**Hand-over after the visit to a repair contractor's workshop**

They fit bearings at customers' sites and want a portable flat induction heater. The bearing, gear or ring lies on top, warms until it slides onto its shaft, and is lifted off with gloves. Today they use oil baths and gas torches, and they lose bearings to overheating. Other repair shops ask for the same; we plan 4,000 a year.

**Work to be heated**
- Rings 50 to 280 mm outside, bore 35 mm and up, up to 18 kg
- A 7 kg bearing from 20 to 110 °C within 7 minutes
- Any set temperature up to 180 °C, judged on the work itself, with automatic stop

**Carrying and storing**
- At most 500 mm wide, 550 mm deep and 120 mm high, handle included, probe lead not counted. It goes on a van shelf.
- At most 7.5 kg, carried in one hand. A gloved hand needs 100 x 35 mm.

**Connections**
- 230 V from an ordinary socket, 10 A at most, through the usual cord with an IEC 60320 C13 connector
- They stock type K thermocouples with the miniature flat-pin plug: pins at 7.9 mm, plug body 8 x 16 x 20 mm. Ours must take the same plug.

**Surroundings and safety**
- Workshops up to 40 °C, with grease, oil drips and metal swarf
- No live part within reach without a tool; insulation to IEC 60335-1
- If the control fails with work on top, the heating must still cut out. A repair afterwards is acceptable.

**Cost**
Works cost should stay under 300 euros, with tooling spread over three years. The buyer compares us with heavier machines at a similar price.

How it is built, and by whom, is open.

## Design

## What the work asks for

The heaviest work weighs 18 kg. I design for 20 kg, which is 20 x 9.81 = 196 N on the top face.

A 7 kg steel bearing needs 7 x 460 J/kgK x 90 K = 290 kJ to reach 110 °C. In 420 s that is 0.69 kW net. The socket gives 230 V x 10 A = 2.3 kW, so coupling is the difficulty, not supply. The windings must lie close to the work and under the ring that is there, whether it is 50 or 280 mm across.

For carrying I take three times the weight: 3 x 6.6 x 9.81 = 194 N at the handle.

## Choices that set the layout

| Question | Taken | Alternative | Why it loses |
|---|---|---|---|
| Windings | three, concentric | one spiral 300 mm across | a 50 mm ring covers (50/300)² = 3 % of it |
| Power stage | one half bridge, a relay per winding | three inverters | two more sets of transistors and resonant capacitors, against the cost aim |
| Electronics | under the coil | beside it | plate 352 + power board 152 + handle 73 = 577 mm deep; the limit is 550 |
| Ferrite | 12 flat bars | closed ring of the same thickness | 0.9 kg more, which uses up the 7.5 kg |
| Top plate | moulded PPS | glass-ceramic | stands more heat, but chips under a dropped bearing |
| Side vents | separate panels | slots in the shells | slots across the shells' draw need slides |

## Fitting everything within 120 mm

From the bench up:
- Feet reach 15 mm, and the power and filter boards lie at 26.
- The heat sink ends at 71.6, under an aluminium screen at 73.8 to 75.
- The windings end at 92.5, and three mica sheets at 93.4.
- The plate runs from 96 to 100.

The copper is therefore 7.5 mm from the work. The plate stands 3 mm above the housing, so nothing beside it lifts a ring.

## Windings that match the ring

The windings span 28 to 80, 96 to 174 and 240 to 300 mm, with 24, 18 and 14 turns. The litz has 135 strands of 0.2 mm, which is 4.24 mm². At 25 A that gives 5.9 A/mm².

Ferrite bars lead the flux back below the inner and outer windings. A disc with a post does so for the centre one and brings flux into small bores. The screen keeps the field off the electronics. Its 1.2 mm is about 1.6 skin depths at 21 kHz.

## Carrying 20 kg without loading the copper

The plate rests on the upper shell's ledge and on the coil carrier's hub, seven pegs and three screw wells. Seven posts take the carrier's share to the floor and four feet. With work and heater, the feet see (196 + 65) / 4 = 65 N each on average.

From the hub to the pegs the plate spans about 90 mm. With all 196 N in the middle of a strip as wide as it is long, and 3.65 mm left under an engraved circle, the stress is 6 x 196 x 90 / (4 x 90 x 3.65²) = 22 MPa. Hot PPS-GF40 keeps roughly 50 MPa.

The plate touches neither the windings nor the ferrites. The carrier's rim ends 3.5 mm below the plate, so it cannot unload the seal. That seal is a 4 mm sponge cord in a 2.6 mm groove, squeezed by 35 %.

## Keeping a plastic plate safe

PPS stands 220 °C for long periods, so the plate needs its own guard. Sixteen thermistors lie in a row under it, from radius 18.5 to 153.5 mm at 9 mm steps. Every centred ring crosses the row. Beside them runs a 216 °C fuse cord. It breaks the supply of the relays and gate drive if the controller fails.

The work's own temperature comes from a magnetic probe with a sprung copper cap. Its plug goes into a recessed socket on the left flank. A steel plate in the handle holds the probe when parked.

## Air, swarf and fingers

A 92 mm fan draws air through the floor and drives it along the heat sink. The air returns over the boards and coil and leaves through both flanks. I estimate 150 W of losses and 26 m³/h, which warms the air by about 17 K.

The widest intake slot is 3.6 mm. A plastic guard behind each flank's vents keeps swarf that enters there off the live boards. The fan can still draw fine swarf through the floor; a filter for it isn't in the model yet.

## Pieces, materials and processes

At 4,000 a year, moulds pay for the large shapes.

| Pieces | Material | Process | What it asks of the shape |
|---|---|---|---|
| Shells, handle halves, side panels | PA6-GF30 V0 | injection moulding | 3 mm walls and 4° outer draft on the shells, play where large pieces nest |
| Top plate, coil carrier, probe halves | PPS-GF40 | injection moulding | drafted pegs and pockets; plate holes drilled in a jig |
| Windings | copper litz, class 200 | wound, impregnated | flat rings |
| Ferrite bars and core | MnZn ferrite | pressed, fired | no undercuts |
| Heat barriers | mica, 0.3 mm | die-cut | flat outline |
| Screen | aluminium 5052 | laser-cut | flat, with an ear for the earth stud |
| Heat sink | aluminium 6063 | extruded, sawn, drilled | constant section |
| Sensor holder | silicone | moulded | lips that the mould can part along |
| Contact cap | copper | turned | round |
| Vent guards | PC V0 | die-cut | 1 mm sheet |
| Parking plate | galvanised steel | laser-cut | flat |
| Keypad overlay | PC film | formed warm, routed | keys raised from one sheet |
| Window film, side label | polyester film | die-cut | flat outline |
| Boards | FR4 | etched, placed, soldered | heavy parts also bonded |

Bought: fan, C14 inlet with switch, thermocouple socket and plug, power devices, relays, capacitors, chokes, thermistors, fuse cord, magnets, feet, seal, inserts and screws.

## Order of assembly

1. Fit the feet and fan to the lower shell, then the inverter and filter boards.
2. Stand the inlet panel in its ribs. Lay in the screen and connect earth.
3. Build and test the coil unit aside, then screw it down through the screen.
4. Add the socket panel and vent guards. Lower the handle over its four posts, so that carrying loads them in shear.
5. Fit the controls to the upper shell, close it with nine screws from below, then add seal and plate.
6. Close the probe round its lead, plug it in, and test earth, insulation and power.

## Check against the brief

| Target | Verdict |
|---|---|
| 500 x 550 x 120 mm | met: about 450 x 500 x 100; 455 wide with the probe parked |
| 7.5 kg | met by calculation: 6.6 kg; to be weighed |
| Hand 100 x 35 mm | met: 42 mm clear over 100 mm; the handle's strength at 194 N to be tested |
| 18 kg | not shown: the plate's sum above leaves out the circle's notch effect, creep and the knock of setting down, all to be worked out; carrier, posts and sag when hot to be tested |
| Rings 50 to 280 mm | sensors reach them when centred; a thin ring between 174 and 240 mm lies over no winding, so its heating has to be worked out; heating to be tested |
| 7 kg in 7 min | to be tested; an estimated 0.9 kW net gives 290 / 0.9 = 320 s, but sparing the races may take longer |
| 180 °C, automatic stop | to be tested; tall hubs may stop at little more than 180 °C |
| 230 V, 10 A, C13 cord | inlet met; current to be tested |
| Type K plug | met: socket for pins at 7.9 mm, in a 23.5 mm pocket that clears the 8 x 16 mm body |
| 40 °C, grease, swarf | sealed plate and guarded vents, but the intake needs its filter; to be tested |
| No live part in reach, IEC 60335-1 | to be tested |
| Cut-out if control fails | not met for work beside the sensor row; not shown for centred work, where the plate may melt first; needs the new cut-out described below, then to be tested |
| 300 euros | not costed: parts, labour and tooling over 12,000 heaters to be priced before release; served by one inverter for three windings and by small ferrite bars |

Weak spots, of which I accept only the last:
- Heat enters from below. With the inner ring at 110 °C, I estimate outer rings at 63 to 113 °C. On a 100 mm bore, 47 K between the rings takes 47 x 0.000012 x 100 = 0.056 mm; normal clearance is at most 0.036 mm, so the races may be damaged. How slowly such bearings must be heated is still to be settled. A 320 mm bearing, beyond the brief, may take a quarter of an hour.
- The centre winding may reach 188 °C, only 12 K below its class. This estimate needs measuring in 40 °C air; if it runs hotter than 200 °C, its current must come down.
- Work laid beside the sensor row is guarded only by the probe. Timed heating therefore needs the probe too. If the controller fails, nothing stops the heating there.
- If the fuse cord opens, the plate's face may already be at 250 to 385 °C under the ring, by my estimate. Cord and plate are then renewed. PPS melts at about 280 °C, so the work could sink toward the windings.
- The plate bows between its screws, and the seal's squeeze may fall to about 26 % there.

I release no heater until a cut-out that needs neither controller nor probe is built in and has stopped the heating wherever the work lies, while the plate still keeps the work off the windings. Two things have to be worked out for it: how it senses heat under the whole plate and not in one row, and how it trips through 4 mm of PPS before the face melts at 280 °C, yet never during normal work at 180 °C. The model that follows does not have it yet.

design.py (build123d, millimetres) builds the pieces and their assembly, and ends with product, the parts list, where each made piece names the folder of its shop programs. Its other words: bodies: what moves as one, the first standing still; joins: how the copies of a body hold; joints: a tree, each at 0 in the pose drawn; after: joints that move first; holds_by: the pair that keeps a setting, or hand, or load; loose: taken away before the rest moves; stops: copies that meet at the end of a range; springs: their two ends; cables: drawn only; order: each copy with the way it comes from, and how far; show: about six seconds of the product at work; in_place: wound, tied or threaded where it sits; carries: the load of its use; yearly: how many are made in a year; spec: the ratings, loads, sizes and flows of such a product; drives: what moves each axis; tools: tool points with their payload. Part 1 of 4:

FILE: design.py
"""Portable flat induction bearing heater, 230 V, 2.3 kW. The origin is on the floor under the plate's middle; the keypad faces -y."""
import math
from collections import namedtuple
from functools import cache

from build123d import *


# Housing: a lens, trimmed by three arcs. Heights named _H count from the seam, upward and downward alike.
SEAM_Z = 57
WALL = 3
DRAFT, RIB_DRAFT = 1, 0.6
SHELL_DRAFT = 4
SHUT_OFF = 3  # draft where a mould's steel shuts on steel
FLANK_R = 390
FLANK_CENTRE = (161, 106)  # of the left flank
REAR_Y = 191
CORNER_R = 226
CORNER_BLEND = 24
NOSE_R = 237
NOSE_BLEND = 20
CREASE_BLEND = 6
CROWN = [(177, 40), (205, 33.5), (236, 17.5)]  # radius, height
BASE_Z, BASE_R = 15, 168  # flat underside
FLOOR_Z = BASE_Z + WALL
BAND_H, BAND_EDGE = 17.5, 1.5  # grey band of side panels and handle
PLAY = 0.15
SEAM_GAP = 0.5
LIP_H, LIP_T = 3, 1.3
SHRINK_PLAY = 0.5  # a side, where two large mouldings nest: they may shrink 0.2 % apart
RIB_T, RIB_TIP, ROOT_R = 2, 1.5, 0.75
FLOOR_RIB_H, CROSS_RIBS, LONG_RIB = 5, [(150, -5), (140, 55)], (35, 155)  # the right ends of the floor's grid

# Top plate
PLATE_D, PLATE_TOP = 352, 100
PLATE_T = 4
PLATE_Z = PLATE_TOP - PLATE_T
PLATE_EDGE = 1.5
SEAT_R = PLATE_D / 2 + 0.8
CIRCLE_DS = (92, 168, 244, 320)
CIRCLE_W, CIRCLE_DEPTH = 1.2, 0.35
CIRCLE_BREAK = 55  # degrees of the third circle left open, toward the handle
PLATE_SCREW_R, PLATE_SCREW_ANGLES = 169, (38.4, 71, 140.4)  # either side of the nose
PLATE_SINK_D, PLATE_HEAD_D, PLATE_HOLE = 10, 8.96, 4.5
LEDGE_R = 158.5
SEAL_BORE, SEAL_CORD, SEAL_GROOVE = 320, 4, (4.2, 2.6)  # a ring of soft sponge cord and its groove: about 100 N squeeze it by 35 %
SEAL_R = (SEAL_BORE + SEAL_CORD) / 2
INSERT_D, INSERT_L, INSERT_DEPTH = 5, 8, 9.5  # heat-set, M4, at the size of the hole that its knurl melts into
INSERT_CORE_D = 4  # its hole as moulded; a jig drills it to size and pattern

# Keypad, in its own plane: x across, y up the slope, z = 0 on the recess's floor
KEYPAD_AT, KEYPAD_SLOPE = (0, -197.5, 87.5), 18
KEYPAD_CORNERS = [(58.5, 15.5), (58.5, -7.5), (18, -25.5)]
KEYPAD_TOP_Y, KEYPAD_CORNER_R = 11, 6
KEYPAD_MARGIN, KEYPAD_BANK, KEYPAD_BLEND = 1, 50, 4  # the recess: its floor beside the overlay, its sides from the normal, their blend into the crown
OVERLAY_T, EMBOSS_H = 0.3, 0.6
FILM_T = 0.1  # the clear film that shuts the overlay's windows against oil
KEY_H, KEY_R, KEY_HOLE = 14, 2.5, 9
KEYS = {"low power": (-49, 0, 14), "mode": (-31.5, 0, 14), "minus": (31.5, 0, 14), "plus": (49, 0, 14), "start": (0, -16, 28)}  # x, y, width
LAMPS = [(-49, 10.5), (-21, -19)]
LAMP_D, LAMP_H, PIN_PITCH = 3, 5.2, 2.54
SWITCH_BODY, SWITCH_BUTTON, SWITCH_H, KEY_TRAVEL = (6, 6, 3.5), (3.5, 4.8), 7.5, 0.25
DISPLAY_SIZE = (40.2, 12.8, 7)
DIGIT_PITCH, DIGIT_CELL, SEGMENT = 9.2, (4.9, 4.4), (3.6, 0.9)
WINDOW = (38, 12, 1.5)

# Side panels. Flank angles count about the flank's centre, from -x toward the nose.
PANEL_FROM, PANEL_TO, SOCKET_ANGLE = 10, 41.8, 39.3
PANEL_T, PANEL_RIM, PANEL_RIM_W, PANEL_END_R = 2.5, 1, 2.6, 6
PANEL_INSIDE = BAND_H - PLAY - PANEL_RIM_W
TONGUE_R, TONGUE_T, TONGUE_H = 383.6, 1.5, 20.5  # behind the shells' walls
PANEL_RIB_ANGLES, GUARD_RIB_ANGLES = (26, 34, 39), (14, 21)
PANEL_RIB_H, PANEL_RIB_L = 15.5, 9
GUARD_L, GUARD_T, GUARD_BEHIND = 102, 1, 13.5  # keeps swarf and wire that pass the vents from the live boards
GUARD_H, GUARD_SKIRT, GUARD_SLIT = 19, 24, 3
VENT_COUNT, VENT_FIRST, VENT_PITCH = 20, 10.7, 0.64
VENT_W, VENT_L, VENT_ROW = 3, 12.4, 7.3
HOOD_H, HOOD_FROM, HOOD_FULL = 7, -36, -8  # guard round the socket; x from the socket's middle
HOOD_INSIDE, HOOD_BANK, HOOD_BLEND = 12.6, 18, 50
HOOD_CORE = 30.2
POCKET, POCKET_DEPTH, POCKET_R, POCKET_WALL = 23.5, 8, 3, 2
LABEL_FROM, LABEL_TO, LABEL_H, LABEL_END_H, LABEL_T = 23.7, 37.2, 14.2, 11.9, 0.2
INLET_X, INLET_CUT, INLET_WALL = -7.5, (40, 27.5), 2  # IEC 60320 C14 with switch
INLET_FLANGE, INLET_DEPTH, INLET_TAB, INLET_Y = (31, 44, 3), 24, (4.8, 0.8, 8), -9.8
ROCKER_AT, ROCKER_TILT = (0, 10.5, 2), 9
INLET_PINS = [(-7, INLET_Y - 2), (7, INLET_Y - 2), (0, INLET_Y + 2)]  # live, neutral, earth
SWITCH_TABS = [(x, ROCKER_AT[1] + y) for y in (-3.5, 3.5) for x in (-4, 4)]

# Handle. Its points give the distance from the middle and y; the right notch lies further back than the left.
HANDLE_SIDE = (209, 100)
NOTCHES = {-1: [(192, 141.5), (184.5, 141.5), (163.5, 166), (167.5, 181.5)], 1: [(178, 166.5), (171, 166), (145, 191), (149, 202.5)]}
NOTCH_RS = (2, 3, 10, 2)
HANDLE_Y = 264
HANDLE_INNER_R = 194  # inside the shells
HANDLE_DROP = 2.2  # of its top, from the shells to the grip
OPENING_X, OPENING_Y, OPENING_R, OPENING_CORNER = 106, 240, 190, 30
GRIP_ROUND = 13
WING_VENT_COUNT, WING_VENT_Y, WING_VENT_PITCH = 8, 42, 4.3
WING_VENT_R = 223  # they pierce only the outer wall
WING_MOUTH = 6  # the wings' ends are open only this far behind the flank, outside the vent guards
GUARD_GROOVE = 1.6  # in the wings' ends, for the guards' rear edges
GRIP_RIB_ANGLES = (-24, -12, 0, 12, 24)  # about the groove's centre
GROOVE_Y, GROOVE_R, GROOVE_ANGLE = 258, 189, 58  # the floor of the lead's groove: an arc that runs out straight
GROOVE_H, GROOVE_ROOT = 13.5, 1.5
HANDLE_SCREWS = [(0, 248.7), *[(s * x, y) for x, y in ((128, 189), (178, 109)) for s in (-1, 1)]]
HANDLE_SEAT, HANDLE_WELL_D, SPIGOT_H = 3.5, 6, 1.2  # for the screws' heads; the upper bosses nest in the lower ones
HANDLE_BOSS_DS, WING_SLOTS = (6.2, 9.2), (9.2, 14.3)  # of the upper and the lower half
WING_FLOAT = 1.4  # by which the slots are longer than wide
BOSS_FLOAT = 1  # the same for the lower half's four outer bosses: the halves may shrink 0.2 % apart
PARK_RUN = 66  # along the groove's straight floor
PARK_PLATE = (26, 30, 0.91)  # steel, for the probe's magnets

# Probe: x along the face that it sticks with, y away from that face
PROBE_T, PROBE_WALL = 10, 1.6
PROBE_FOOT = (24, 11)
PROBE_ARM, PROBE_ARM_W, PROBE_LEAN = 35.5, 12.8, 33
PROBE_HEEL_R, PROBE_CORNER_R, PROBE_EDGE = 6, 0.8, 0.5
PROBE_SCREW_AT, PROBE_SCREW_SUNK, PROBE_SINK_D = (6.5, 15.5), 3, 4.5
PROBE_BOSS_D = 6.8
LEAD_D = 3
LEAD_GRIP = 0.4  # by which the halves squeeze it
FERRULE_AF, FERRULE_L, FERRULE_BORE = 4, 6, 2.4  # crimped on the lead's sheath and caught between the end wall and a rib
MAGNET_D, MAGNET_L, MAGNET_X = 6, 6, 7
CAP_D, CAP_L, CAP_COLLAR, CAP_BORE = 4, 4.5, (5.5, 1), (2, 3)
CAP_IN, CAP_OUT = 0.4, 0.6  # its travel from the probe's face
SPRING_WIRE, SPRING_D, SPRING_TURNS, SPRING_FREE, SPRING_FITTED = 0.35, 4.4, 5, 6.5, 3.5  # presses the cap on the work with 2 N
SPRING_SEAT, SEAT_WALL = CAP_L + SPRING_FITTED, 1.2
PLUG = (8, 16, 20)  # miniature thermocouple plug, IEC 60584 type K
BLADE_PITCH, BLADE_L, BLADE_T, BLADE_WS = 7.9, 12, 0.8, (2.4, 3.2)
SOCKET, SOCKET_FLANGE = (8, 16, 18), (12, 20, 1)
TAG, TAG_START = (27, 14, 0.3), (-164.5, -160, 54)
TAG_WAY, TAG_FLAG = (-0.94, -0.15, -0.32), (0, 0.7, 1)

# Screws of the housing
BODY_SCREWS = [(0, 174), *[(s * x, y) for x, y in ((74, -184), (165, -78)) for s in (-1, 1)]]
WING_SCREWS = [(s * x, y) for x, y in ((200, 62), (149, 144)) for s in (-1, 1)]  # through the handle
WELLS, WELL_D = [(BODY_SCREWS, 75), (WING_SCREWS, 69)], 9  # with the height at which well and boss meet
SHELL_BOSS_D, SHELL_PILOT_D, SHELL_HOLE = 8.4, 3.35, 4.6
SMALL_PILOT_D = 2.35  # for the 2.9 tapping screws of boards and handle
FINE_PILOT_D, FINE_HOLE = 1.8, 2.5  # for the 2.2 tapping screws of display board and probe
POST_D, POST_CORE_D, POST_DRAFT, POST_PILOT = 8, 4.5, 2, (2.8, 10)  # under the coil unit
FEET = [(s * x, y) for x, y in ((100, -100), (95, 112)) for s in (-1, 1)]
FOOT_D, FOOT_SOLE, FOOT_SEAT, FOOT_WASHER = 30, 25, 4.2, (12.6, 1, 5.3)
FOOT_BOSS_D, FOOT_PILOT = 10, (3.8, 13)

# Coil unit. Its angles count from +x.
BARRIER_T, BARRIER_LAYERS = 0.3, 3  # reinforced insulation: any two of the sheets bear the test voltage, and 8 or more lie round their edges to any sensor
CARRIER_Z, CARRIER_R, CARRIER_WALL, RIM_T = 75, 156.5, 2.5, 2.6
SPOKE_Z = 80  # cooling air and the windings' tails run between the screen and this level
AIR_OUTLET_W, AIR_OUTLET_ANGLES = 115, (15, 90, 165)  # in the carrier's skirt; the tails leave by the last
DECK_Z = 87.5  # the inner and the outer winding lie on it
HUB_R, HUB_WALL, CUP_R = 11.5, 2, 47  # the centre winding lies between hub and cup, two layers deep
HUB_RIBS = 4  # they centre that winding, clear of the heat barrier's hole
LITZ, WINDING_H, WINDING_AMPS = (135, 0.2), 5, 25  # strands and their diameter, pressed flat and wound on edge
WINDING_CLASS = 200  # thermal class to IEC 60085 of the strands' enamel, the varnish and the tails' sleeves
TAIL_D = 4  # the litz in its sleeve
TAIL_RAYS, TAIL_NOTCH = (180, 150), (12, 4.6)  # the tails go down between the spokes, the centre winding's through notches in its cup
BARRIER_Z, CUP_Z = DECK_Z + WINDING_H, DECK_Z - WINDING_H
Winding = namedtuple("Winding", "inner outer turns z")
CENTRE_WINDING = Winding(14, 40, 24, CUP_Z)
INNER_WINDING = Winding(48, 87, 18, DECK_Z)
OUTER_WINDING = Winding(120, 150, 14, DECK_Z)
RESONANT_NF = 330  # each of the half bridge's two capacitors
FERRITE_L, FERRITE_WS, FERRITE_T = 105, (15, 30), 5  # the bars widen outward
FERRITE_R, FERRITE_COUNT, FERRITE_CORNER, FERRITE_PLAY = 100, 12, 0.8, 0.7
CORE_DISC, CORE_POST = (76, 4.5), (18, 15.5)  # the centre winding's ferrite: diameter and height; the post leads the flux into a small bore
RING_R, RING_POST_ANGLES = 103, (-60, 60, 180)  # the carrier's ring between the windings, and its screws from the nose
PEG_D, PEG_ANGLES = 4.5, (15, 45, 135, 255, 285)  # on that ring, under the plate; two more guide the sensor holder
EAR_R, EAR_ANGLES = 163, (30, 150)  # either side of the nose
EAR_W, EAR_T, POST_HOLE = 12, 3, 4
SENSOR_RAY = 180  # a row of thermistors and a thermal fuse cord cross all three windings, under every ring that lies round the plate's middle
THERMISTOR, THERMISTOR_Y = (4, 1), 2.5
THERMISTOR_PAIRS, SENSOR_FIRST, SENSOR_PITCH = 8, 18.5, 9  # each two neighbours lie in parallel
THERMISTOR_RS = [SENSOR_FIRST + k * SENSOR_PITCH for k in range(2 * THERMISTOR_PAIRS)]
FUSE_D, FUSE_L, FUSE_Y = 1.6, THERMISTOR_RS[-1] - SENSOR_FIRST, -3  # it parts wherever it gets too hot, and its sleeve covers both crimps
HOLDER_W, HOLDER_T, HOLDER_FLOOR, HOLDER_EYE_R = 12, 1.6, 0.6, 15
HOLDER_LIP, HOLDER_SQUEEZE = (3.5, 1.2), 0.8  # reach and thickness of its splayed lips, and how far they are bent up, with 5 N in all
SENSOR_LEAD_D, SENSOR_HOLE, SLEEVE_D = 0.6, 1.5, 3.5
FUSE_HOLE_R, FUSE_PLAY = SENSOR_FIRST - SENSOR_HOLE, 1
SCREEN_T = 1.21
SCREEN_Z = CARRIER_Z - SCREEN_T
SCREEN_VENT_D = 14
SCREEN_VENTS = [*[(r, 270) for r in (62, 80, 120, 138)], *[(r, angle) for r in (65, 83) for angle in (240, 300)]]  # over the fan: radius, angle
SCREEN_FLAT, TRIM_L, TRIM_DEPTH, TRIM_WALL, TRIM_GRIP = 149, 95, 5, 0.7, 0.1  # the edge that the tails cross, and its trim
EARTH_AT, EARTH_EAR_W = (168, 0), 16  # beyond the carrier's rim
EARTH_STUD_L, EARTH_WASHER, EARTH_NUT_H = 15, (8, 0.8, 4.3), 3.2
EARTH_LUG, COIL_LUG, LUG_L, BARREL_L = (8.5, 0.8, 4), (9.5, 1, 5.6), 14, 6  # ring, thickness, barrel
BARREL_X, BARREL_Z = 8, 3  # a coil lug's barrel is bent upright
LUG_SLEEVE, SLEEVE_GLUE = (15, 0.5), 0.03  # shrunk over barrel and tail: length and wall

# Cooling
FAN_AT, FAN_Z = (0, -100), 26  # its intake face
FAN_S, FAN_T, FAN_P, FAN_HOLE, FAN_FLANGE, FAN_BORE, FAN_HUB, FAN_ARM, FAN_BLADES = 92, 25, 82.5, 4.3, 4, 88.2, 37, 3, 7
FAN_SCREWS = [(FAN_AT[0] + s * FAN_P / 2, FAN_AT[1] + t * FAN_P / 2) for s in (-1, 1) for t in (-1, 1)]
FAN_SCREW_HOLE = 5.3
GRILLE_RS, GRILLE_SLOT = (22.5, 28.5, 34.5, 40.5), 3.6
BAFFLE_HALF, BAFFLE_END_Y, BAFFLE_T, BAFFLE_R = 52, -38, 3.2, 6
SINK_W, SINK_L, SINK_H, SINK_Y = 64, 100, 44, 16
SINK_BASE, SINK_WALL, SINK_FINS, FIN_PITCH, FIN_T = 7, 8, 7, 8, (2.4, 1.4)
SINK_FACE, SINK_REBATE = -SINK_W / 2, (2, 7)  # the rebate keeps it 3 from the devices' legs and pads
SINK_SCREWS = [(-13.2, -26), (-13.2, 30), (26.8, 2)]  # between the fins
DEVICE_SCREW_H, PAD_T = 23, 0.3
DEVICE_LEG, DEVICE_LEG_X, CRANK, CRANK_H = (0.6, 1.2), -2.6, 4, 3.5  # a collector's leg is cranked forward, clear of its neighbours
SINK_SENSOR = (7, 38)  # y and height of the thermistor's screw
SINK_LUG = (6.5, 0.8, 4)
FLAT_WASHER, LOCK_WASHER, TERMINAL_WASHER = (7, 0.5, 3.2), (6.2, 0.8, 3.6), (7.6, 0.9, 4.6)  # ISO 7089 M3, DIN 127 M3 and M4

# Boards
BOARD_T, BOARD_Z, BOARD_R, BOARD_HOLE, BOARD_BOSS_D = 1.6, 26, 3, 3.2, 6.4
BOARD_TOP = BOARD_Z + BOARD_T
LEG_PLAY, LEG_L = 0.3, 3.4
POWER_BOARD = [(-186, -32), (-168, -62), (-57, -62), (-57, -46.5), (-35, -35), (56, -35), (56, 90), (-168, 90), (-186, 53)]
POWER_SCREWS = [(-154, -56), (-104, -56), (-146, 63), (-135, 85), (-51, -21), (-58, 85), (50, -29), (50, 28), (50, 85)]
POST_PASS = 14  # the power board's hole round a post
BOARD_RESTS, BOARD_REST_L = [(-176, 7.5), (-176, 32.5)], 14  # ribs under the coil terminals
FILTER_BOARD = [(62, -35), (140, -35), (140, 82), (62, 82)]
FILTER_SCREWS = [(x, y) for x in (67, 135) for y in (-30, 77)]
FILTER_X = 101
DISPLAY_BOARD = [(24, -23), (57, -6), (57, 24)]  # right half, in the keypad's plane
DISPLAY_BOARD_Z = -DISPLAY_SIZE[2]
DISPLAY_BOSS_D, DISPLAY_PILOT = 4.8, (FINE_PILOT_D, 5.5)
DISPLAY_SCREWS = [(s * x, y) for x, y in ((40.3, 7), (11.5, -17)) for s in (-1, 1)]

# Parts on the boards. The size is a box, or a toroid's diameter, bore and height; each leg is x, y and diameter.
Fitted = namedtuple("Fitted", "size legs places")
TRANSISTOR = Fitted((15.9, 20.9, 5, 6.15), [(DEVICE_LEG_X - CRANK * (y == 0), y, 1.3) for y in (5.45, 0, -5.45)], [(SINK_FACE - PAD_T, y) for y in (19, -5)])  # TO-247
BRIDGE = Fitted((30, 20, 4.6, 9), [(DEVICE_LEG_X, y, 1.3) for y in (12.5, 2.5, -5, -12.5)], [(SINK_FACE, 49)])  # GBJ
LINK_CHOKE = Fitted((36, 12, 18), [(0, 15, 1.3), (0, -15, 1.3)], [(-59, 50)])
LINK_CAPACITOR = Fitted((18, 31.5, 28), [(0, 13.75, 1), (0, -13.75, 1)], [(-60, 6)])
RESONANT_CAPACITOR = Fitted((31.5, 20, 30), [(13.75, 0, 1.2), (-13.75, 0, 1.2)], [(-94, 40), (-94, 62)])
SNUBBER_CAPACITOR = Fitted((7, 18, 14), [(0, 7.5, 0.8), (0, -7.5, 0.8)], [(-45, 17), (-45, -3)])
CURRENT_TRANSFORMER = Fitted((15, 20, 16), [(5, 7, 2.2), (-5, 7, 2.2), (2.5, -7, 0.7), (-2.5, -7, 0.7)], [(-80, -13)])
COIL_RELAY = Fitted((30.5, 16, 20.5), [(13.8, 6, 1.7), (-13.8, 6, 1.7), (12, -6, 0.8), (-10, -6, 0.8)], [(-150, y) for y in (-13, 13, 39)])
COIL_TERMINAL = Fitted((10, 8, 10), [(x, y, 1.2) for x in (-4.4, 4.4) for y in (-2.5, 2.5)],
                       [(-177, -3.5), (-177, 20), (-177, 45), (-167, 65), (-161, 74.5), (-155, 84)])  # to the centre, inner and outer winding, and back from the inner, centre and outer
CONTROL_SUPPLY = Fitted((25.4, 45.7, 21.5), [(1.5, 19.25, 1), (-9.25, 19.25, 1), (-9.25, -19.25, 1), (-1.25, -19.25, 1)], [(-108, 0)])
GATE_SUPPLY = Fitted((22, 7.6, 12.5), [(x, 1.9, 0.6) for x in (-7.62, -5.08, 5.08, 7.62)], [(-73, -28.4)])
FILTER_CHOKE = Fitted((36, 12, 22), [(x, y, 1.3) for x in (-10, 10) for y in (-10, 10)], [(FILTER_X, 33)])
FILTER_CAPACITOR = Fitted((31.5, 11, 21), [(-13.75, 0, 0.8), (13.75, 0, 0.8)], [(FILTER_X, 7), (FILTER_X, 59)])
DISPLAY = Fitted(DISPLAY_SIZE, [(s * (k - 3.5) * PIN_PITCH, -2 * s * PIN_PITCH, 0.5) for s in (1, -1) for k in range(8)], [(0, 0)])
LAMP = Fitted((LAMP_D, LAMP_D, LAMP_H), [(s * PIN_PITCH / 2, 0, 0.6) for s in (-1, 1)], LAMPS)

# Flat tabs to IEC 61210, live before neutral, and their insulated receptacles
TAB, TAB_FOOT, TAB_LEGS = (6.3, 0.8, 8), 4, [(s * PIN_PITCH, 0, 1.2) for s in (-1, 1)]
TAB_RECEPTACLE, INLET_RECEPTACLE, CRIMP_L = (9, 5, 22), (6.8, 4.6, 19), 9
POWER_TABS = Fitted(TAB, TAB_LEGS, [(42, 42), (42, 56)])
FILTER_TABS = Fitted(TAB, TAB_LEGS, [(82, -27), (120, -27), (74, 54), (84, 70), (133, 46)])  # in, out, earth
MAINS_D = 2.8  # 1.5 mm2
TIE_CENTRE, TIE_BAND, TIE_HEAD = (106, -62, 65), (2.5, 1), (5, 3.6, 4.7)  # binds the inlet's leads, so that one which comes off stays in its place

# Wire-to-board connectors, XH series
HEADER_PITCH, HEADER_END, HEADER_W, HEADER_H, HEADER_WALL, HEADER_FLOOR, MATED_H = 2.5, 1.2, 5.8, 7, 0.8, 2, 9.8
HEADER_PIN_H = 6
HEADER_CATCH = (1.6, 3.5, 1.5)  # its windows: width, sill, height
FAN_HEADER, SINK_HEADER, SENSOR_HEADER, RIBBON_HEADER = (2, -115, -57), (2, -125, -57), (THERMISTOR_PAIRS + 3, -158, -47.5), (5, -139, -57)  # ways, x, y
PROBE_HEADER, DISPLAY_HEADER = (2, -49, 19), (5, -21, 19)  # under the display board


ON_BASE = (Align.CENTER, Align.CENTER, Align.MIN)
HANGING = (Align.CENTER, Align.CENTER, Align.MAX)


def sin(angle):
    return math.sin(math.radians(angle))


def cos(angle):
    return math.cos(math.radians(angle))


def tan(angle):
    return math.tan(math.radians(angle))


def either_side(radius, angles):
    """Points about the plate's axis, at each angle to the left and the right of the nose."""
    return [(s * radius * sin(a), -radius * cos(a)) for a in angles for s in (-1, 1)]


def polar(radius, angle):
    return radius * cos(angle), radius * sin(angle)


def header(ways, x=0, y=0):
    legs = [((k - (ways - 1) / 2) * HEADER_PITCH, 0, 0.7) for k in range(ways)]
    return Fitted((ways * HEADER_PITCH + 2 * HEADER_END, HEADER_W, HEADER_H), legs, [(x, y)])


def mirrored(points):
    """A half outline, continued through its mirror image in x."""
    return [*points, *[(-x, y) for x, y in reversed(points)]]


def flank(angle, side=-1):
    """The tangent plane of the left (-1) or right flank at the seam: y up, z outward."""
    x, y = FLANK_CENTRE[0] - FLANK_R * cos(angle), FLANK_CENTRE[1] - FLANK_R * sin(angle)
    return Plane((-side * x, y, SEAM_Z), (sin(angle), side * cos(angle), 0), (side * cos(angle), -sin(angle), 0))


KEYPAD = Plane(KEYPAD_AT, (1, 0, 0), (0, -sin(KEYPAD_SLOPE), cos(KEYPAD_SLOPE)))
PANEL_AXIS = Axis((0, 0, -FLANK_R), (0, 1, 0))  # the flank's axis, seen from a panel
GUARDS = [flank(sum(GUARD_RIB_ANGLES) / 2, s).offset(-GUARD_BEHIND) for s in (-1, 1)]
WING_END = flank(PANEL_FROM - math.degrees(2 * PLAY / FLANK_R))  # where the handle meets the left panel
GUARD_END = Axis(GUARDS[0].offset(GUARD_T / 2).origin, GUARDS[0].x_dir).intersect(Plane(WING_END.origin, z_dir=WING_END.x_dir)) - Vector(0, 0, SEAM_Z)
GROOVE_AXIS = Axis((0, GROOVE_Y - GROOVE_R, 0), (0, 0, 1))
GROOVE_END = Location(GROOVE_AXIS.position, (0, 0, GROOVE_ANGLE)) * Location((0, GROOVE_R, 0), (0, 180, 0))  # x along the straight floor, y outward
PARK = GROOVE_END * Location((PARK_RUN, 0, 0))
PLATE_SCREWS = either_side(PLATE_SCREW_R, PLATE_SCREW_ANGLES)
RING_POSTS = [(RING_R * sin(a), -RING_R * cos(a)) for a in RING_POST_ANGLES]
EAR_POSTS = either_side(EAR_R, EAR_ANGLES)
GUIDE_ANGLE = math.degrees(math.asin((HOLDER_W / 2 + HOLDER_LIP[0] + HOLDER_SQUEEZE + PEG_D / 2) / RING_R))
PEGS = [polar(RING_R, angle) for angle in (*PEG_ANGLES, SENSOR_RAY - GUIDE_ANGLE, SENSOR_RAY + GUIDE_ANGLE)]
POWER_HEADERS, DISPLAY_HEADERS = [FAN_HEADER, SINK_HEADER, SENSOR_HEADER, RIBBON_HEADER], [PROBE_HEADER, DISPLAY_HEADER]


def at_level(part, z):
    """The edges that lie at this height."""
    return part.edges().filter_by(lambda edge: all(abs((edge @ t).Z - z) < 0.01 for t in (0, 0.5, 1)))


def pins(points, d, start, end, draft=RIB_DRAFT):
    """Drafted round bosses or core pins, d across at the height start, narrowing toward end (widening, with a negative draft)."""
    way, length = math.copysign(1, end - start), abs(end - start)
    return [Solid.make_cone(d / 2, d / 2 - length * tan(draft), length, Plane((x, y, start), z_dir=(0, 0, way))) for x, y in points]


def ring(inner, outer, start, end, draft=DRAFT):
    """A drafted ring about z with these radii at the height start, thinner toward end."""
    lean = abs(end - start) * tan(draft)
    with BuildPart() as part:
        with BuildSketch(Plane.XZ):
            with BuildLine():
                Polyline((inner, start), (outer, start), (outer - lean, end), (inner + lean, end), close=True)
            make_face()
        revolve(axis=Axis.Z)
    return part.part


# ---------------------------------------------------------------- shells

@cache
def half_lens(inset):
    """Half of the housing's body, made smaller by inset. It stands on the seam and runs on a little past it."""
    past = 2 * LIP_H
    grow = past * tan(SHELL_DRAFT) - inset
    with BuildPart() as form:
        with BuildSketch(Plane.XY.offset(-past)) as plan:
            with Locations((0, REAR_Y - FLANK_R)):
                Circle(FLANK_R + grow)
            for s in (-1, 1):
                with Locations(Location((s * FLANK_CENTRE[0], FLANK_CENTRE[1]), 90)):
                    Circle(FLANK_R + grow, mode=Mode.INTERSECT)
            with BuildSketch(mode=Mode.INTERSECT):
                Circle(CORNER_R + grow)
                Rectangle(2 * FLANK_R, FLANK_R, align=(Align.CENTER, Align.MAX))
            fillet(plan.vertices().sort_by(Axis.Y)[1:], CORNER_BLEND + grow)
        extrude(amount=SEAM_Z, taper=SHELL_DRAFT)
        with BuildSketch(Plane.YZ.rotated((0, 0, 180 if inset else 90))) as lens:  # the outer skin starts at a flank, clear of the keypad
            with BuildLine():
                Polyline(CROWN[-1], (NOSE_R + 2 * past * tan(SHELL_DRAFT), -2 * past), (-past, -2 * past), (-past, CROWN[0][1]), CROWN[0])
                ThreePointArc(*CROWN)
            make_face()
            fillet(lens.vertices().sort_by_distance(CROWN[-1])[0], NOSE_BLEND)
            if inset:
                offset(amount=-inset, kind=Kind.INTERSECTION)
            split(bisect_by=Plane.YZ)
        revolve(axis=Axis.Z, mode=Mode.INTERSECT)
        # the blend runs from a rear corner all along the crease
        fillet(form.edges().sort_by_distance((-CORNER_R, CORNER_R / 2, SEAM_Z))[0], CREASE_BLEND - inset)
    return form.part


@cache
def shell_form(side, inset=0):
    """The solid of the upper (1) or lower (-1) shell, made smaller by inset."""
    with BuildPart() as form:
        with Locations((0, 0, SEAM_Z)):
            add(half_lens(inset))
        if side < 0:
            mirror(about=Plane.XY.offset(SEAM_Z), mode=Mode.REPLACE)
            add(pins([(0, 0)], 2 * BASE_R - inset, BASE_Z + inset, BASE_Z + inset + WALL, -60))
    return form.part


@cache
def band_room():
    """What side panels and handle take out of the shells' walls."""
    with BuildPart() as room:
        with BuildSketch(flank(PANEL_TO).offset(10)) as nose_end:
            Polygon((-40, -BAND_H), (0, -BAND_H), (0.4, 0), (0, BAND_H), (-40, BAND_H), align=None)
            fillet(nose_end.vertices().group_by(Axis.X)[1], PANEL_END_R)
        extrude(amount=-24)
        with BuildSketch(Plane.XZ.offset(-REAR_Y)) as rear_end:
            with Locations((SHRINK_PLAY / 2 - OPENING_X, SEAM_Z)):
                Polygon((-40, -BAND_H), (-0.3, -BAND_H), (0, 0), (-0.3, BAND_H), (-40, BAND_H), align=None)
            fillet(rear_end.vertices().group_by(Axis.X)[1], GRIP_ROUND)
        extrude(amount=50)
        with Locations((-OPENING_X - 30, flank(PANEL_TO).origin.Y + 16, SEAM_Z)):
            Box(CORNER_R, FLANK_R, 2 * BAND_H, align=(Align.MAX, Align.MIN, Align.CENTER))
        mirror(about=Plane.YZ)
    return room.part


@cache
def panel_ribs(side):
    """Ribs on the wall, notched for the side panels' tongues and, behind the vents, for the guards."""
    with BuildPart() as ribs:
        for height, length in ((PANEL_RIB_H, PANEL_RIB_L), (TONGUE_H + 1, PANEL_RIB_L + WALL + 1)):
            for at in [flank(a, s) for a in PANEL_RIB_ANGLES + GUARD_RIB_ANGLES for s in (-1, 1)]:
                grown = (height - PANEL_RIB_H) * tan(RIB_DRAFT)
                with BuildSketch(Plane(at.origin, at.z_dir, (0, 0, side)).offset(height)):
                    with Locations((TONGUE_R - FLANK_R - SEAM_GAP / 2 - PANEL_RIB_L - grown, 0)):
                        Rectangle(length, RIB_TIP + 2 * grown, align=(Align.MIN, Align.CENTER))
            extrude(amount=SEAM_Z - BASE_Z - height, taper=-RIB_DRAFT)
        for at in GUARDS:
            with BuildSketch(Plane(at.offset(GUARD_T / 2).origin, at.z_dir, (0, 0, -side)).offset(-GUARD_H - PLAY * (side > 0))):
                Rectangle(GUARD_T + PLAY, GUARD_L)
        extrude(amount=GUARD_H, taper=-DRAFT, mode=Mode.SUBTRACT)
        add(shell_form(side, WALL / 2), mode=Mode.INTERSECT)
    return ribs.part


@cache
def boss_ribs(side):
    """Ribs that tie the screw bosses and wells to the wall. Those at the handle's wings bear on it, so that the screws hold it without play."""
    with BuildPart() as ribs:
        for points, height in ((BODY_SCREWS, TONGUE_H + 1), (WING_SCREWS, BAND_H - PLAY)):
            for x, y in points:
                with BuildSketch(Plane((x, y, SEAM_Z), (x, y, 0), (0, 0, side)).offset(height)):
                    with Locations((SHELL_PILOT_D, 0)):
                        Rectangle(25, RIB_TIP, align=(Align.MIN, Align.CENTER))
        extrude(amount=20, taper=-RIB_DRAFT)
        add(shell_form(side, WALL / 2), mode=Mode.INTERSECT)
    return ribs.part


@cache
def keypad_outline(grow=0):
    with BuildSketch() as outline:
        with BuildLine():
            edge = Polyline(*mirrored(KEYPAD_CORNERS)[::-1])
            ThreePointArc(edge @ 1, (0, KEYPAD_TOP_Y), edge @ 0)
        make_face()
        fillet(outline.vertices(), KEYPAD_CORNER_R)
        if grow:
            offset(amount=grow)
    return outline.sketch


@cache
def keypad_recess(under=0):
    """The dish that the keypad lies in, or the same dish so much further down."""
    with BuildPart() as recess:
        with BuildSketch(KEYPAD.offset(-under)):
            add(keypad_outline(KEYPAD_MARGIN + under * tan((90 - KEYPAD_BANK) / 2)))
        extrude(amount=8 + under, taper=-KEYPAD_BANK)
    return recess.part


@cache
def upper_room(wall=WALL):
    """The hollow of the upper shell."""
    with BuildPart() as room:
        add(shell_form(1, wall))
        add(pins([(0, 0)], 2 * (SEAT_R + wall / 2), PLATE_Z - wall, PLATE_TOP, -45), mode=Mode.SUBTRACT)
        add(keypad_recess(wall), mode=Mode.SUBTRACT)
    return room.part


@cache
def upper_moulding():
    with BuildPart() as shell:
        add(shell_form(1))
        add(keypad_recess(), mode=Mode.SUBTRACT)
        fillet(shell.edges(Select.NEW), KEYPAD_BLEND)
        add(upper_room(), mode=Mode.SUBTRACT)
        split(bisect_by=Plane.XY.offset(SEAM_Z + SEAM_GAP))
        with BuildPart(mode=Mode.SUBTRACT):  # rebate for the lower shell's lip
            add(shell_form(1, WALL - LIP_T - SHRINK_PLAY))
            split(bisect_by=Plane.XY.offset(SEAM_Z + LIP_H + PLAY), keep=Keep.BOTTOM)
        add(band_room(), mode=Mode.SUBTRACT)
        add(panel_ribs(1))
        add(boss_ribs(1))
        # bosses for the shell screws, cored up to the wall
        with BuildPart():
            for points, z in WELLS:
                add(pins(points, SHELL_BOSS_D, z, PLATE_TOP, -RIB_DRAFT))
                add(pins(points, SHELL_PILOT_D, z, PLATE_TOP), mode=Mode.SUBTRACT)
            add(shell_form(1, WALL / 2), mode=Mode.INTERSECT)
        # seat of the top plate, with the seal's groove and bosses for the inserts
        add(pins(PLATE_SCREWS, 2 * INSERT_D, PLATE_Z - WALL, PLATE_Z - INSERT_DEPTH - RIB_T))
        fillet([at_level(shell, PLATE_Z - WALL).sort_by_distance((x, y, PLATE_Z))[0] for x, y in PLATE_SCREWS], ROOT_R)
        add(pins([(0, 0)], 2 * SEAT_R, PLATE_Z, PLATE_TOP, -DRAFT), mode=Mode.SUBTRACT)
        add(pins([(0, 0)], 2 * LEDGE_R, PLATE_Z - WALL, PLATE_Z, -DRAFT), mode=Mode.SUBTRACT)
        width, depth = SEAL_GROOVE
        add(ring(LEDGE_R, SEAL_R + width / 2 + RIB_T, PLATE_Z - WALL, PLATE_Z - depth - RIB_T))
        add(ring(SEAL_R - width / 2, SEAL_R + width / 2, PLATE_Z, PLATE_Z - depth), mode=Mode.SUBTRACT)
        with Locations(*[(x, y, PLATE_Z) for x, y in PLATE_SCREWS]):
            Hole(INSERT_CORE_D / 2, INSERT_DEPTH)
        # keypad: bosses for the board, and upright openings for display, switches and lamps
        with BuildPart():
            for at in [KEYPAD.from_local_coords((x, y, DISPLAY_BOARD_Z + 2)) for x, y in DISPLAY_SCREWS]:
                add(pins([(at.X, at.Y)], DISPLAY_BOSS_D, at.Z - 4, at.Z + 4, -DRAFT))
            split(bisect_by=KEYPAD.offset(DISPLAY_BOARD_Z))
            split(bisect_by=KEYPAD.offset(-WALL / 2), keep=Keep.BOTTOM)
        shift = WALL * tan(KEYPAD_SLOPE) / 2
        with BuildSketch(KEYPAD.shift_origin(KEYPAD.from_local_coords((0, shift, 0)))):
            RectangleRounded(DISPLAY_SIZE[0] + 0.8, DISPLAY_SIZE[1] + 0.6 + 2 * shift, 0.5)
            with Locations(*[key[:2] for key in KEYS.values()]):
                Circle(KEY_HOLE / 2)
            with Locations(*LAMPS):
                Circle(LAMP_D / 2 + 0.3 + shift)
        extrude(amount=WALL + 0.5, dir=(0, 0, -1), mode=Mode.SUBTRACT)
    return shell.part


@cache
def make_upper_shell():
    with BuildPart() as shell:
        add(upper_moulding())
        with Locations(*[(x, y, PLATE_Z) for x, y in PLATE_SCREWS]):
            Hole(INSERT_D / 2, INSERT_DEPTH)
        with Locations(KEYPAD.offset(DISPLAY_BOARD_Z)):  # the slanted pilot holes are drilled
            with Locations(*DISPLAY_SCREWS):
                Hole(DISPLAY_PILOT[0] / 2, DISPLAY_PILOT[1])
    return shell.part


@cache
def floor_fittings():
    """Posts, bosses, ribs and the air baffle that stand on the lower shell's floor."""
    fan_x, fan_y = FAN_AT
    with BuildPart() as fittings:
        with BuildSketch(Plane.XY.offset(FLOOR_Z)):
            with BuildLine():
                throat = (SINK_W / 2 + BAFFLE_T / 2, BAFFLE_END_Y)
                FilletPolyline(*mirrored([throat, (BAFFLE_HALF, fan_y + BAFFLE_HALF), (BAFFLE_HALF, fan_y - BAFFLE_HALF)]), radius=BAFFLE_R)
                offset(amount=BAFFLE_T / 2)
            make_face()
        extrude(amount=SCREEN_Z - 0.5 - FLOOR_Z, taper=DRAFT)
        with Locations(FAN_AT):  # collar between grille and fan
            add(ring(FAN_BORE / 2, FAN_BORE / 2 + RIB_T, FLOOR_Z, FAN_Z))
        add(pins(FAN_SCREWS, WELL_D + 2 * RIB_T, FLOOR_Z, FAN_Z))
        add(pins(POWER_SCREWS + FILTER_SCREWS, BOARD_BOSS_D, FLOOR_Z, BOARD_Z))
        add(pins(RING_POSTS + EAR_POSTS, POST_D, SCREEN_Z, FLOOR_Z, -POST_DRAFT))
        add(pins(FEET, FOOT_BOSS_D, FLOOR_Z, BASE_Z + FOOT_PILOT[1] + RIB_T))
        # ribs carry the posts' load to the feet, and a grid stiffens the floor under the boards
        grid = [mirrored([end]) for end in CROSS_RIBS] + [[(x, CROSS_RIBS[0][1]), (x, y)] for x, y in mirrored([LONG_RIB])]
        for a, b in [*zip(RING_POSTS + RING_POSTS[2:], FEET), *zip(EAR_POSTS, FEET), *zip(RING_POSTS, FEET[2:]), *grid]:
            with BuildSketch(Plane.XY.offset(FLOOR_Z)):
                SlotCenterPoint((Vector(a) + Vector(b)) / 2, b, RIB_T)
            extrude(amount=FLOOR_RIB_H, taper=DRAFT)
        with Locations((0, 0, FLOOR_Z)):
            Cylinder(SEAT_R, WALL, align=HANGING)
        fillet(at_level(fittings, FLOOR_Z).sort_by(SortBy.LENGTH)[:-1], ROOT_R)
        split(bisect_by=Plane.XY.offset(FLOOR_Z))
    return fittings.part


@cache
def grille():
    """The fan's intake slots."""
    with BuildSketch() as slots:
        for r in reversed(GRILLE_RS):
            Circle(r + GRILLE_SLOT / 2)
            Circle(r - GRILLE_SLOT / 2, mode=Mode.SUBTRACT)
        for angle in range(0, 180, 45):
            Rectangle(FAN_S, WALL, rotation=angle, mode=Mode.SUBTRACT)
    return slots.sketch


@cache
def make_lower_shell():
    with BuildPart() as shell:
        add(shell_form(-1))
        split(bisect_by=Plane.XY.offset(SEAM_Z), keep=Keep.BOTTOM)
        with BuildPart():  # lip
            add(shell_form(1, WALL - LIP_T))
            split(bisect_by=Plane.XY.offset(SEAM_Z))
            split(bisect_by=Plane.XY.offset(SEAM_Z + LIP_H), keep=Keep.BOTTOM)
        add(shell_form(-1, WALL), mode=Mode.SUBTRACT)
        add(band_room(), mode=Mode.SUBTRACT)
        add(panel_ribs(-1))
        add(boss_ribs(-1))
        add(floor_fittings())
        with BuildSketch(Plane.XY.offset(BOARD_Z)):
            with Locations(*BOARD_RESTS):
                SlotOverall(BOARD_REST_L, RIB_T)
        extrude(amount=FLOOR_Z + 1 - BOARD_Z, taper=-RIB_DRAFT)
        for points, z in WELLS:  # wells for the shell screws
            with BuildPart():
                add(pins(points, WELL_D + 2 * RIB_T, z, BASE_Z, -RIB_DRAFT))
                add(shell_form(-1, WALL / 2), mode=Mode.INTERSECT)
            add(pins(points, WELL_D + 2 * RIB_T, z, SEAM_Z, -RIB_DRAFT))
            add(pins(points, WELL_D, z - WALL, BASE_Z, -RIB_DRAFT), mode=Mode.SUBTRACT)
            with Locations(*[(x, y, z) for x, y in points]):
                Hole(SHELL_HOLE / 2, WALL)
        add(pins(FAN_SCREWS, WELL_D, BASE_Z, FAN_Z - RIB_T), mode=Mode.SUBTRACT)
        with Locations(*[(x, y, FAN_Z) for x, y in FAN_SCREWS]):
            Hole(FAN_SCREW_HOLE / 2, RIB_T)
        # pilot holes; the posts are cored from below
        add(pins(POWER_SCREWS + FILTER_SCREWS, SMALL_PILOT_D, BOARD_Z, FLOOR_Z - 0.8), mode=Mode.SUBTRACT)
        add(pins(RING_POSTS + EAR_POSTS, POST_PILOT[0], SCREEN_Z, SCREEN_Z - POST_PILOT[1]), mode=Mode.SUBTRACT)
        add(pins(RING_POSTS + EAR_POSTS, POST_CORE_D, SCREEN_Z - POST_PILOT[1] - RIB_T, BASE_Z, -POST_DRAFT), mode=Mode.SUBTRACT)
        add(pins(FEET, FOOT_PILOT[0], BASE_Z, BASE_Z + FOOT_PILOT[1]), mode=Mode.SUBTRACT)
        with BuildSketch(Plane.XY.offset(BASE_Z)):
            with Locations(FAN_AT):
                add(grille())
        extrude(amount=WALL, mode=Mode.SUBTRACT)
    return shell.part


@cache
def plate_moulding():
    with BuildPart() as plate:
        Cone(PLATE_D / 2, PLATE_D / 2 - PLATE_T * tan(DRAFT), PLATE_T, align=ON_BASE)
        chamfer(plate.edges().sort_by(Axis.Z)[-1], PLATE_EDGE)
        for d in CIRCLE_DS:  # centring circles, engraved
            gap = CIRCLE_BREAK if d == CIRCLE_DS[2] else 0
            with BuildSketch(Plane.YZ.rotated((0, 0, gap / 2))):
                with Locations((d / 2, PLATE_T)):
                    Polygon((0, -CIRCLE_DEPTH), (CIRCLE_W / 2, 0), (-CIRCLE_W / 2, 0), align=None)
            revolve(axis=Axis.Z, revolution_arc=360 - gap, mode=Mode.SUBTRACT)
    return plate.part


@cache
def make_top_plate():
    with BuildPart() as plate:
        add(plate_moulding())
        with Locations(*[(x, y, PLATE_T) for x, y in PLATE_SCREWS]):
            CounterSinkHole(PLATE_HOLE / 2, PLATE_SINK_D / 2, counter_sink_angle=90)  # ISO 10642 M4
    return plate.part


@cache
def overlay_relief(level):
    """The five key pillows, as the embossing gives them to the film's face at this level."""
    with BuildPart() as relief:
        for x, y, width in KEYS.values():
            with BuildSketch(Plane.XY.offset(level)):
                with Locations((x, y)):
                    less = (OVERLAY_T - level) * tan(22.5)
                    RectangleRounded(width - 2 * less, KEY_H - 2 * less, KEY_R - less)
            extrude(amount=EMBOSS_H, taper=45)
    return relief.part


@cache
def overlay_blank():
    with BuildSketch() as blank:
        add(keypad_outline())
        RectangleRounded(*WINDOW, mode=Mode.SUBTRACT)
        with Locations(*LAMPS):
            Circle(LAMP_D / 2, mode=Mode.SUBTRACT)
    return blank.sketch


@cache
def make_keypad_overlay():
    with BuildPart() as overlay:
        extrude(overlay_blank(), OVERLAY_T, (0, 0, 1))
        add(overlay_relief(OVERLAY_T))
        add(overlay_relief(0), mode=Mode.SUBTRACT)
    return overlay.part


def make_window_film():
    with BuildPart() as film:
        with BuildSketch():
            add(keypad_outline())
            with Locations(*[key[:2] for key in KEYS.values()]):
                Circle(KEY_HOLE / 2, mode=Mode.SUBTRACT)
        extrude(amount=FILM_T)
    return film.part


# ---------------------------------------------------------------- side panels: x toward the nose, y up, z outward from the socket's middle

def panel_x(angle):
    return FLANK_R * sin(angle - SOCKET_ANGLE)


def panel_cut(angle):
    """A drafted cut across the panel at this flank angle, facing the nose."""
    return Plane((panel_x(angle), 0, FLANK_R * (cos(angle - SOCKET_ANGLE) - 1)), z_dir=(cos(DRAFT), 0, -sin(DRAFT)))


def along_flank(points, start, end):
    """A section (radius about the flank's axis, height), swept from one flank angle to another."""
    turn = start - SOCKET_ANGLE
    with BuildPart() as strip:
        with BuildSketch(Plane(PANEL_AXIS.position, (sin(turn), 0, cos(turn)), (-cos(turn), 0, sin(turn)))):
            with BuildLine():
                Polyline(*points, close=True)
            make_face()
        revolve(axis=PANEL_AXIS, revolution_arc=end - start)
    return strip.part


def flank_bar(inner, outer, inner_h, outer_h, start, end):
    """A curved bar between two radii, with a half height at each."""
    return along_flank([(inner, -inner_h), (outer, -outer_h), (outer, outer_h), (inner, inner_h)], start, end)


def hood_cheeks():
    """The sloping inside of the guard round the socket, which opens toward the label."""
    low = 6
    narrow = HOOD_INSIDE - low * tan(HOOD_BANK)
    with BuildPart() as cheeks:
        with Locations((HOOD_FROM - 10, 0, -low)):
            Box(80, 60, 3 * low, align=(Align.MIN, Align.CENTER, Align.MIN))
        with BuildSketch(Plane.XY.offset(-low)) as funnel:
            side = [(HOOD_FROM - 20, narrow + 4.5), (HOOD_FULL - 7, narrow), (narrow, narrow)]
            Polygon(*[(x, -y) for x, y in side], *side[::-1], align=None)
            fillet(funnel.vertices().group_by(Axis.X)[-1], POCKET_R - 1)
        extrude(amount=3 * low, taper=-HOOD_BANK, mode=Mode.SUBTRACT)
    return cheeks.part

@cache
def panel_blank(hood):
    """A vented side panel whose rim, if hood is true, rises to a hood at its front end."""
    half, inside = BAND_H - PLAY, PANEL_INSIDE
    end_x, rim_r = panel_x(PANEL_TO) - 2 * PLAY, FLANK_R + PANEL_RIM
    with BuildPart() as panel:
        add(flank_bar(TONGUE_R, FLANK_R + HOOD_H, half, half - 0.3, PANEL_FROM, PANEL_TO + 1))
        split(bisect_by=Plane((end_x, 0, TONGUE_R - FLANK_R), z_dir=(-cos(DRAFT), 0, -sin(DRAFT))))
        fillet(panel.faces().sort_by(Axis.X)[-1].edges().sort_by(SortBy.LENGTH)[:2], PANEL_END_R)
        with BuildSketch(Plane.XZ) as crest:
            with BuildLine():
                on_rim = lambda x: (x, math.sqrt(rim_r**2 - x**2) - FLANK_R)
                tail, foot = on_rim(panel_x(PANEL_FROM - 1)), on_rim(HOOD_FROM if hood else 0)
                top = HOOD_H - 0.6 if hood else PANEL_RIM
                RadiusArc(tail, foot, rim_r)
                Polyline(foot, *[(HOOD_FULL, top)] * hood, (end_x + 5, top), (end_x + 5, 20), (tail[0] - 10, 20), (tail[0] - 10, tail[1]), tail)
            make_face()
            if hood:
                fillet([crest.vertices().sort_by_distance(p)[0] for p in (foot, (HOOD_FULL, top))], HOOD_BLEND)
        extrude(amount=BAND_H, both=True, mode=Mode.SUBTRACT)
        fillet(panel.edges().sort_by_distance((end_x, 0, 2 * HOOD_H))[0], BAND_EDGE)
        with BuildPart(mode=Mode.SUBTRACT):  # sunk field for vents and label
            add(flank_bar(FLANK_R, FLANK_R + 10, inside, inside + 10 * tan(HOOD_BANK), PANEL_FROM - 1, PANEL_TO if hood else SOCKET_ANGLE - 5))
            if hood:
                add(hood_cheeks(), mode=Mode.SUBTRACT)
        with BuildPart():  # tongues
            add(flank_bar(TONGUE_R, TONGUE_R + TONGUE_T, TONGUE_H, TONGUE_H - 0.1, PANEL_FROM, PANEL_TO - 1.5))
            split(bisect_by=panel_cut(PANEL_FROM + 2))
        with BuildPart(mode=Mode.SUBTRACT) as core:  # cored from behind
            add(flank_bar(TONGUE_R - 1, FLANK_R - PANEL_T, inside + 0.5, inside + 0.3, PANEL_FROM - 1, PANEL_TO))
            split(bisect_by=Plane((end_x - 4, 0, 0), z_dir=(-cos(DRAFT), 0, -sin(DRAFT))))
            fillet(core.edges().sort_by(SortBy.LENGTH)[-2:], ROOT_R)
        for k in range(VENT_COUNT):
            turn = VENT_FIRST + k * VENT_PITCH - SOCKET_ANGLE
            with BuildSketch(Plane.XY.offset(FLANK_R * (cos(turn) - 1) + 2)):
                with Locations(*[(FLANK_R * sin(turn), s * VENT_ROW) for s in (-1, 1)]):
                    SlotOverall(VENT_L, VENT_W * cos(turn), rotation=90)
        extrude(amount=-7, taper=DRAFT, mode=Mode.SUBTRACT)
    return panel.part


def hood_core():
    """The hollow behind the panel goes on into the root of the hood."""
    with BuildPart() as core:
        with BuildSketch(Plane.XY.offset(-1)):
            RectangleRounded(HOOD_CORE, HOOD_CORE, PANEL_END_R)
            split(bisect_by=Plane.YZ.offset(HOOD_FULL))
        extrude(amount=-POCKET_DEPTH, taper=-DRAFT)
    return core.part


@cache
def make_socket_panel():
    with BuildPart() as panel:
        add(panel_blank(True))
        add(hood_core(), mode=Mode.SUBTRACT)
        with BuildSketch(Plane.XY.offset(-1)):
            RectangleRounded(POCKET + 2 * POCKET_WALL, POCKET + 2 * POCKET_WALL, POCKET_R + POCKET_WALL)
        extrude(amount=1 - POCKET_DEPTH - POCKET_WALL, taper=DRAFT)
        with BuildSketch(Plane.XY.offset(1)):
            RectangleRounded(POCKET, POCKET, POCKET_R)
        extrude(amount=-1 - POCKET_DEPTH, taper=DRAFT, mode=Mode.SUBTRACT)
        with Locations((0, 0, -POCKET_DEPTH)):
            Box(SOCKET[0] + 0.2, SOCKET[1] + 0.2, POCKET_WALL, align=HANGING, mode=Mode.SUBTRACT)
    return panel.part


@cache
def make_inlet_panel():
    with BuildPart() as panel:
        add(panel_blank(False))
        with BuildSketch(Plane.XY.offset(PANEL_RIM - 1)):  # flat seat for the inlet's flange
            with Locations((INLET_X, 0)):
                RectangleRounded(INLET_CUT[0] + 5, INLET_CUT[1] + 4.5, 3)
        extrude(amount=1, both=True)
        with BuildSketch(Plane.XY.offset(PANEL_RIM - INLET_WALL)):  # its snaps catch behind a thinner wall
            with Locations((INLET_X, 0)):
                RectangleRounded(INLET_CUT[0] + 0.4, INLET_CUT[1] + 2.3, 2)
        extrude(amount=-8, taper=-DRAFT, mode=Mode.SUBTRACT)
        with BuildSketch(Plane.XY.offset(PANEL_RIM)):
            with Locations((INLET_X, 0)):
                RectangleRounded(*INLET_CUT, 2)
        extrude(amount=-INLET_WALL, mode=Mode.SUBTRACT)
        mirror(about=Plane.YZ, mode=Mode.REPLACE)
    return panel.part


@cache
def make_side_label():
    with BuildPart() as label:
        add(flank_bar(FLANK_R, FLANK_R + LABEL_T, LABEL_H, LABEL_H, LABEL_FROM, LABEL_TO))
        with BuildSketch():  # it narrows between the hood's cheeks
            Polygon((HOOD_FROM, LABEL_H), (panel_x(LABEL_TO) + 0.1, LABEL_END_H), (panel_x(LABEL_TO) + 0.1, BAND_H), (HOOD_FROM, BAND_H), align=None)
            mirror(about=Plane.XZ)
        extrude(amount=5, both=True, mode=Mode.SUBTRACT)
    return label.part


@cache
def make_vent_guard():
    """The air passes above and below it. The tongue between its slits fits between two ribs."""
    tongue = 2 * (FLANK_R - GUARD_BEHIND) * tan((GUARD_RIB_ANGLES[1] - GUARD_RIB_ANGLES[0]) / 2) - RIB_T
    with BuildPart() as guard:
        with BuildSketch() as outline:
            with Locations((0, -GUARD_SKIRT)):
                Rectangle(GUARD_L, GUARD_SKIRT + GUARD_H, align=(Align.CENTER, Align.MIN))
                with GridLocations(tongue + GUARD_SLIT, 0, 2, 1):
                    Rectangle(GUARD_SLIT, 2 * (GUARD_SKIRT - GUARD_H), mode=Mode.SUBTRACT)
            fillet(outline.vertices(), GUARD_T / 2)
        extrude(amount=GUARD_T)
    return guard.part


# ---------------------------------------------------------------- handle: each half stands on its seam, z = 0

@cache
def handle_plan():
    start = WING_END.origin + WING_END.z_dir * PANEL_RIM
    inner_y = start.Y + (CORNER_R - HANDLE_INNER_R) * tan(PANEL_FROM)
    inner_x = math.sqrt(HANDLE_INNER_R**2 - inner_y**2)
    corner_y = OPENING_Y - OPENING_R + math.sqrt(OPENING_R**2 - OPENING_X**2)
    root_y = math.sqrt(HANDLE_INNER_R**2 - OPENING_X**2)
    with BuildSketch() as plan:
        with BuildLine():
            Line((start.X, start.Y), (-inner_x, inner_y))
            RadiusArc((-inner_x, inner_y), (-OPENING_X, root_y), HANDLE_INNER_R)
            Line((-OPENING_X, root_y), (-OPENING_X, corner_y))
            mirror(about=Plane.YZ)
            notches = [Polyline([(s * x, y) for x, y in corners]) for s, corners in NOTCHES.items()]
            for s, notch in zip(NOTCHES, notches):
                ThreePointArc((-s * start.X, start.Y), (s * HANDLE_SIDE[0], HANDLE_SIDE[1]), notch @ 0)
            ThreePointArc(notches[0] @ 1, (0, HANDLE_Y), notches[1] @ 1)
            ThreePointArc((-OPENING_X, corner_y), (0, OPENING_Y), (OPENING_X, corner_y))
        make_face()
        for s, corners in NOTCHES.items():
            for (x, y), r in [((OPENING_X, corner_y), OPENING_CORNER), *zip(corners, NOTCH_RS)]:
                fillet(plan.vertices().sort_by_distance((s * x, y))[0], r)
    return plan.sketch
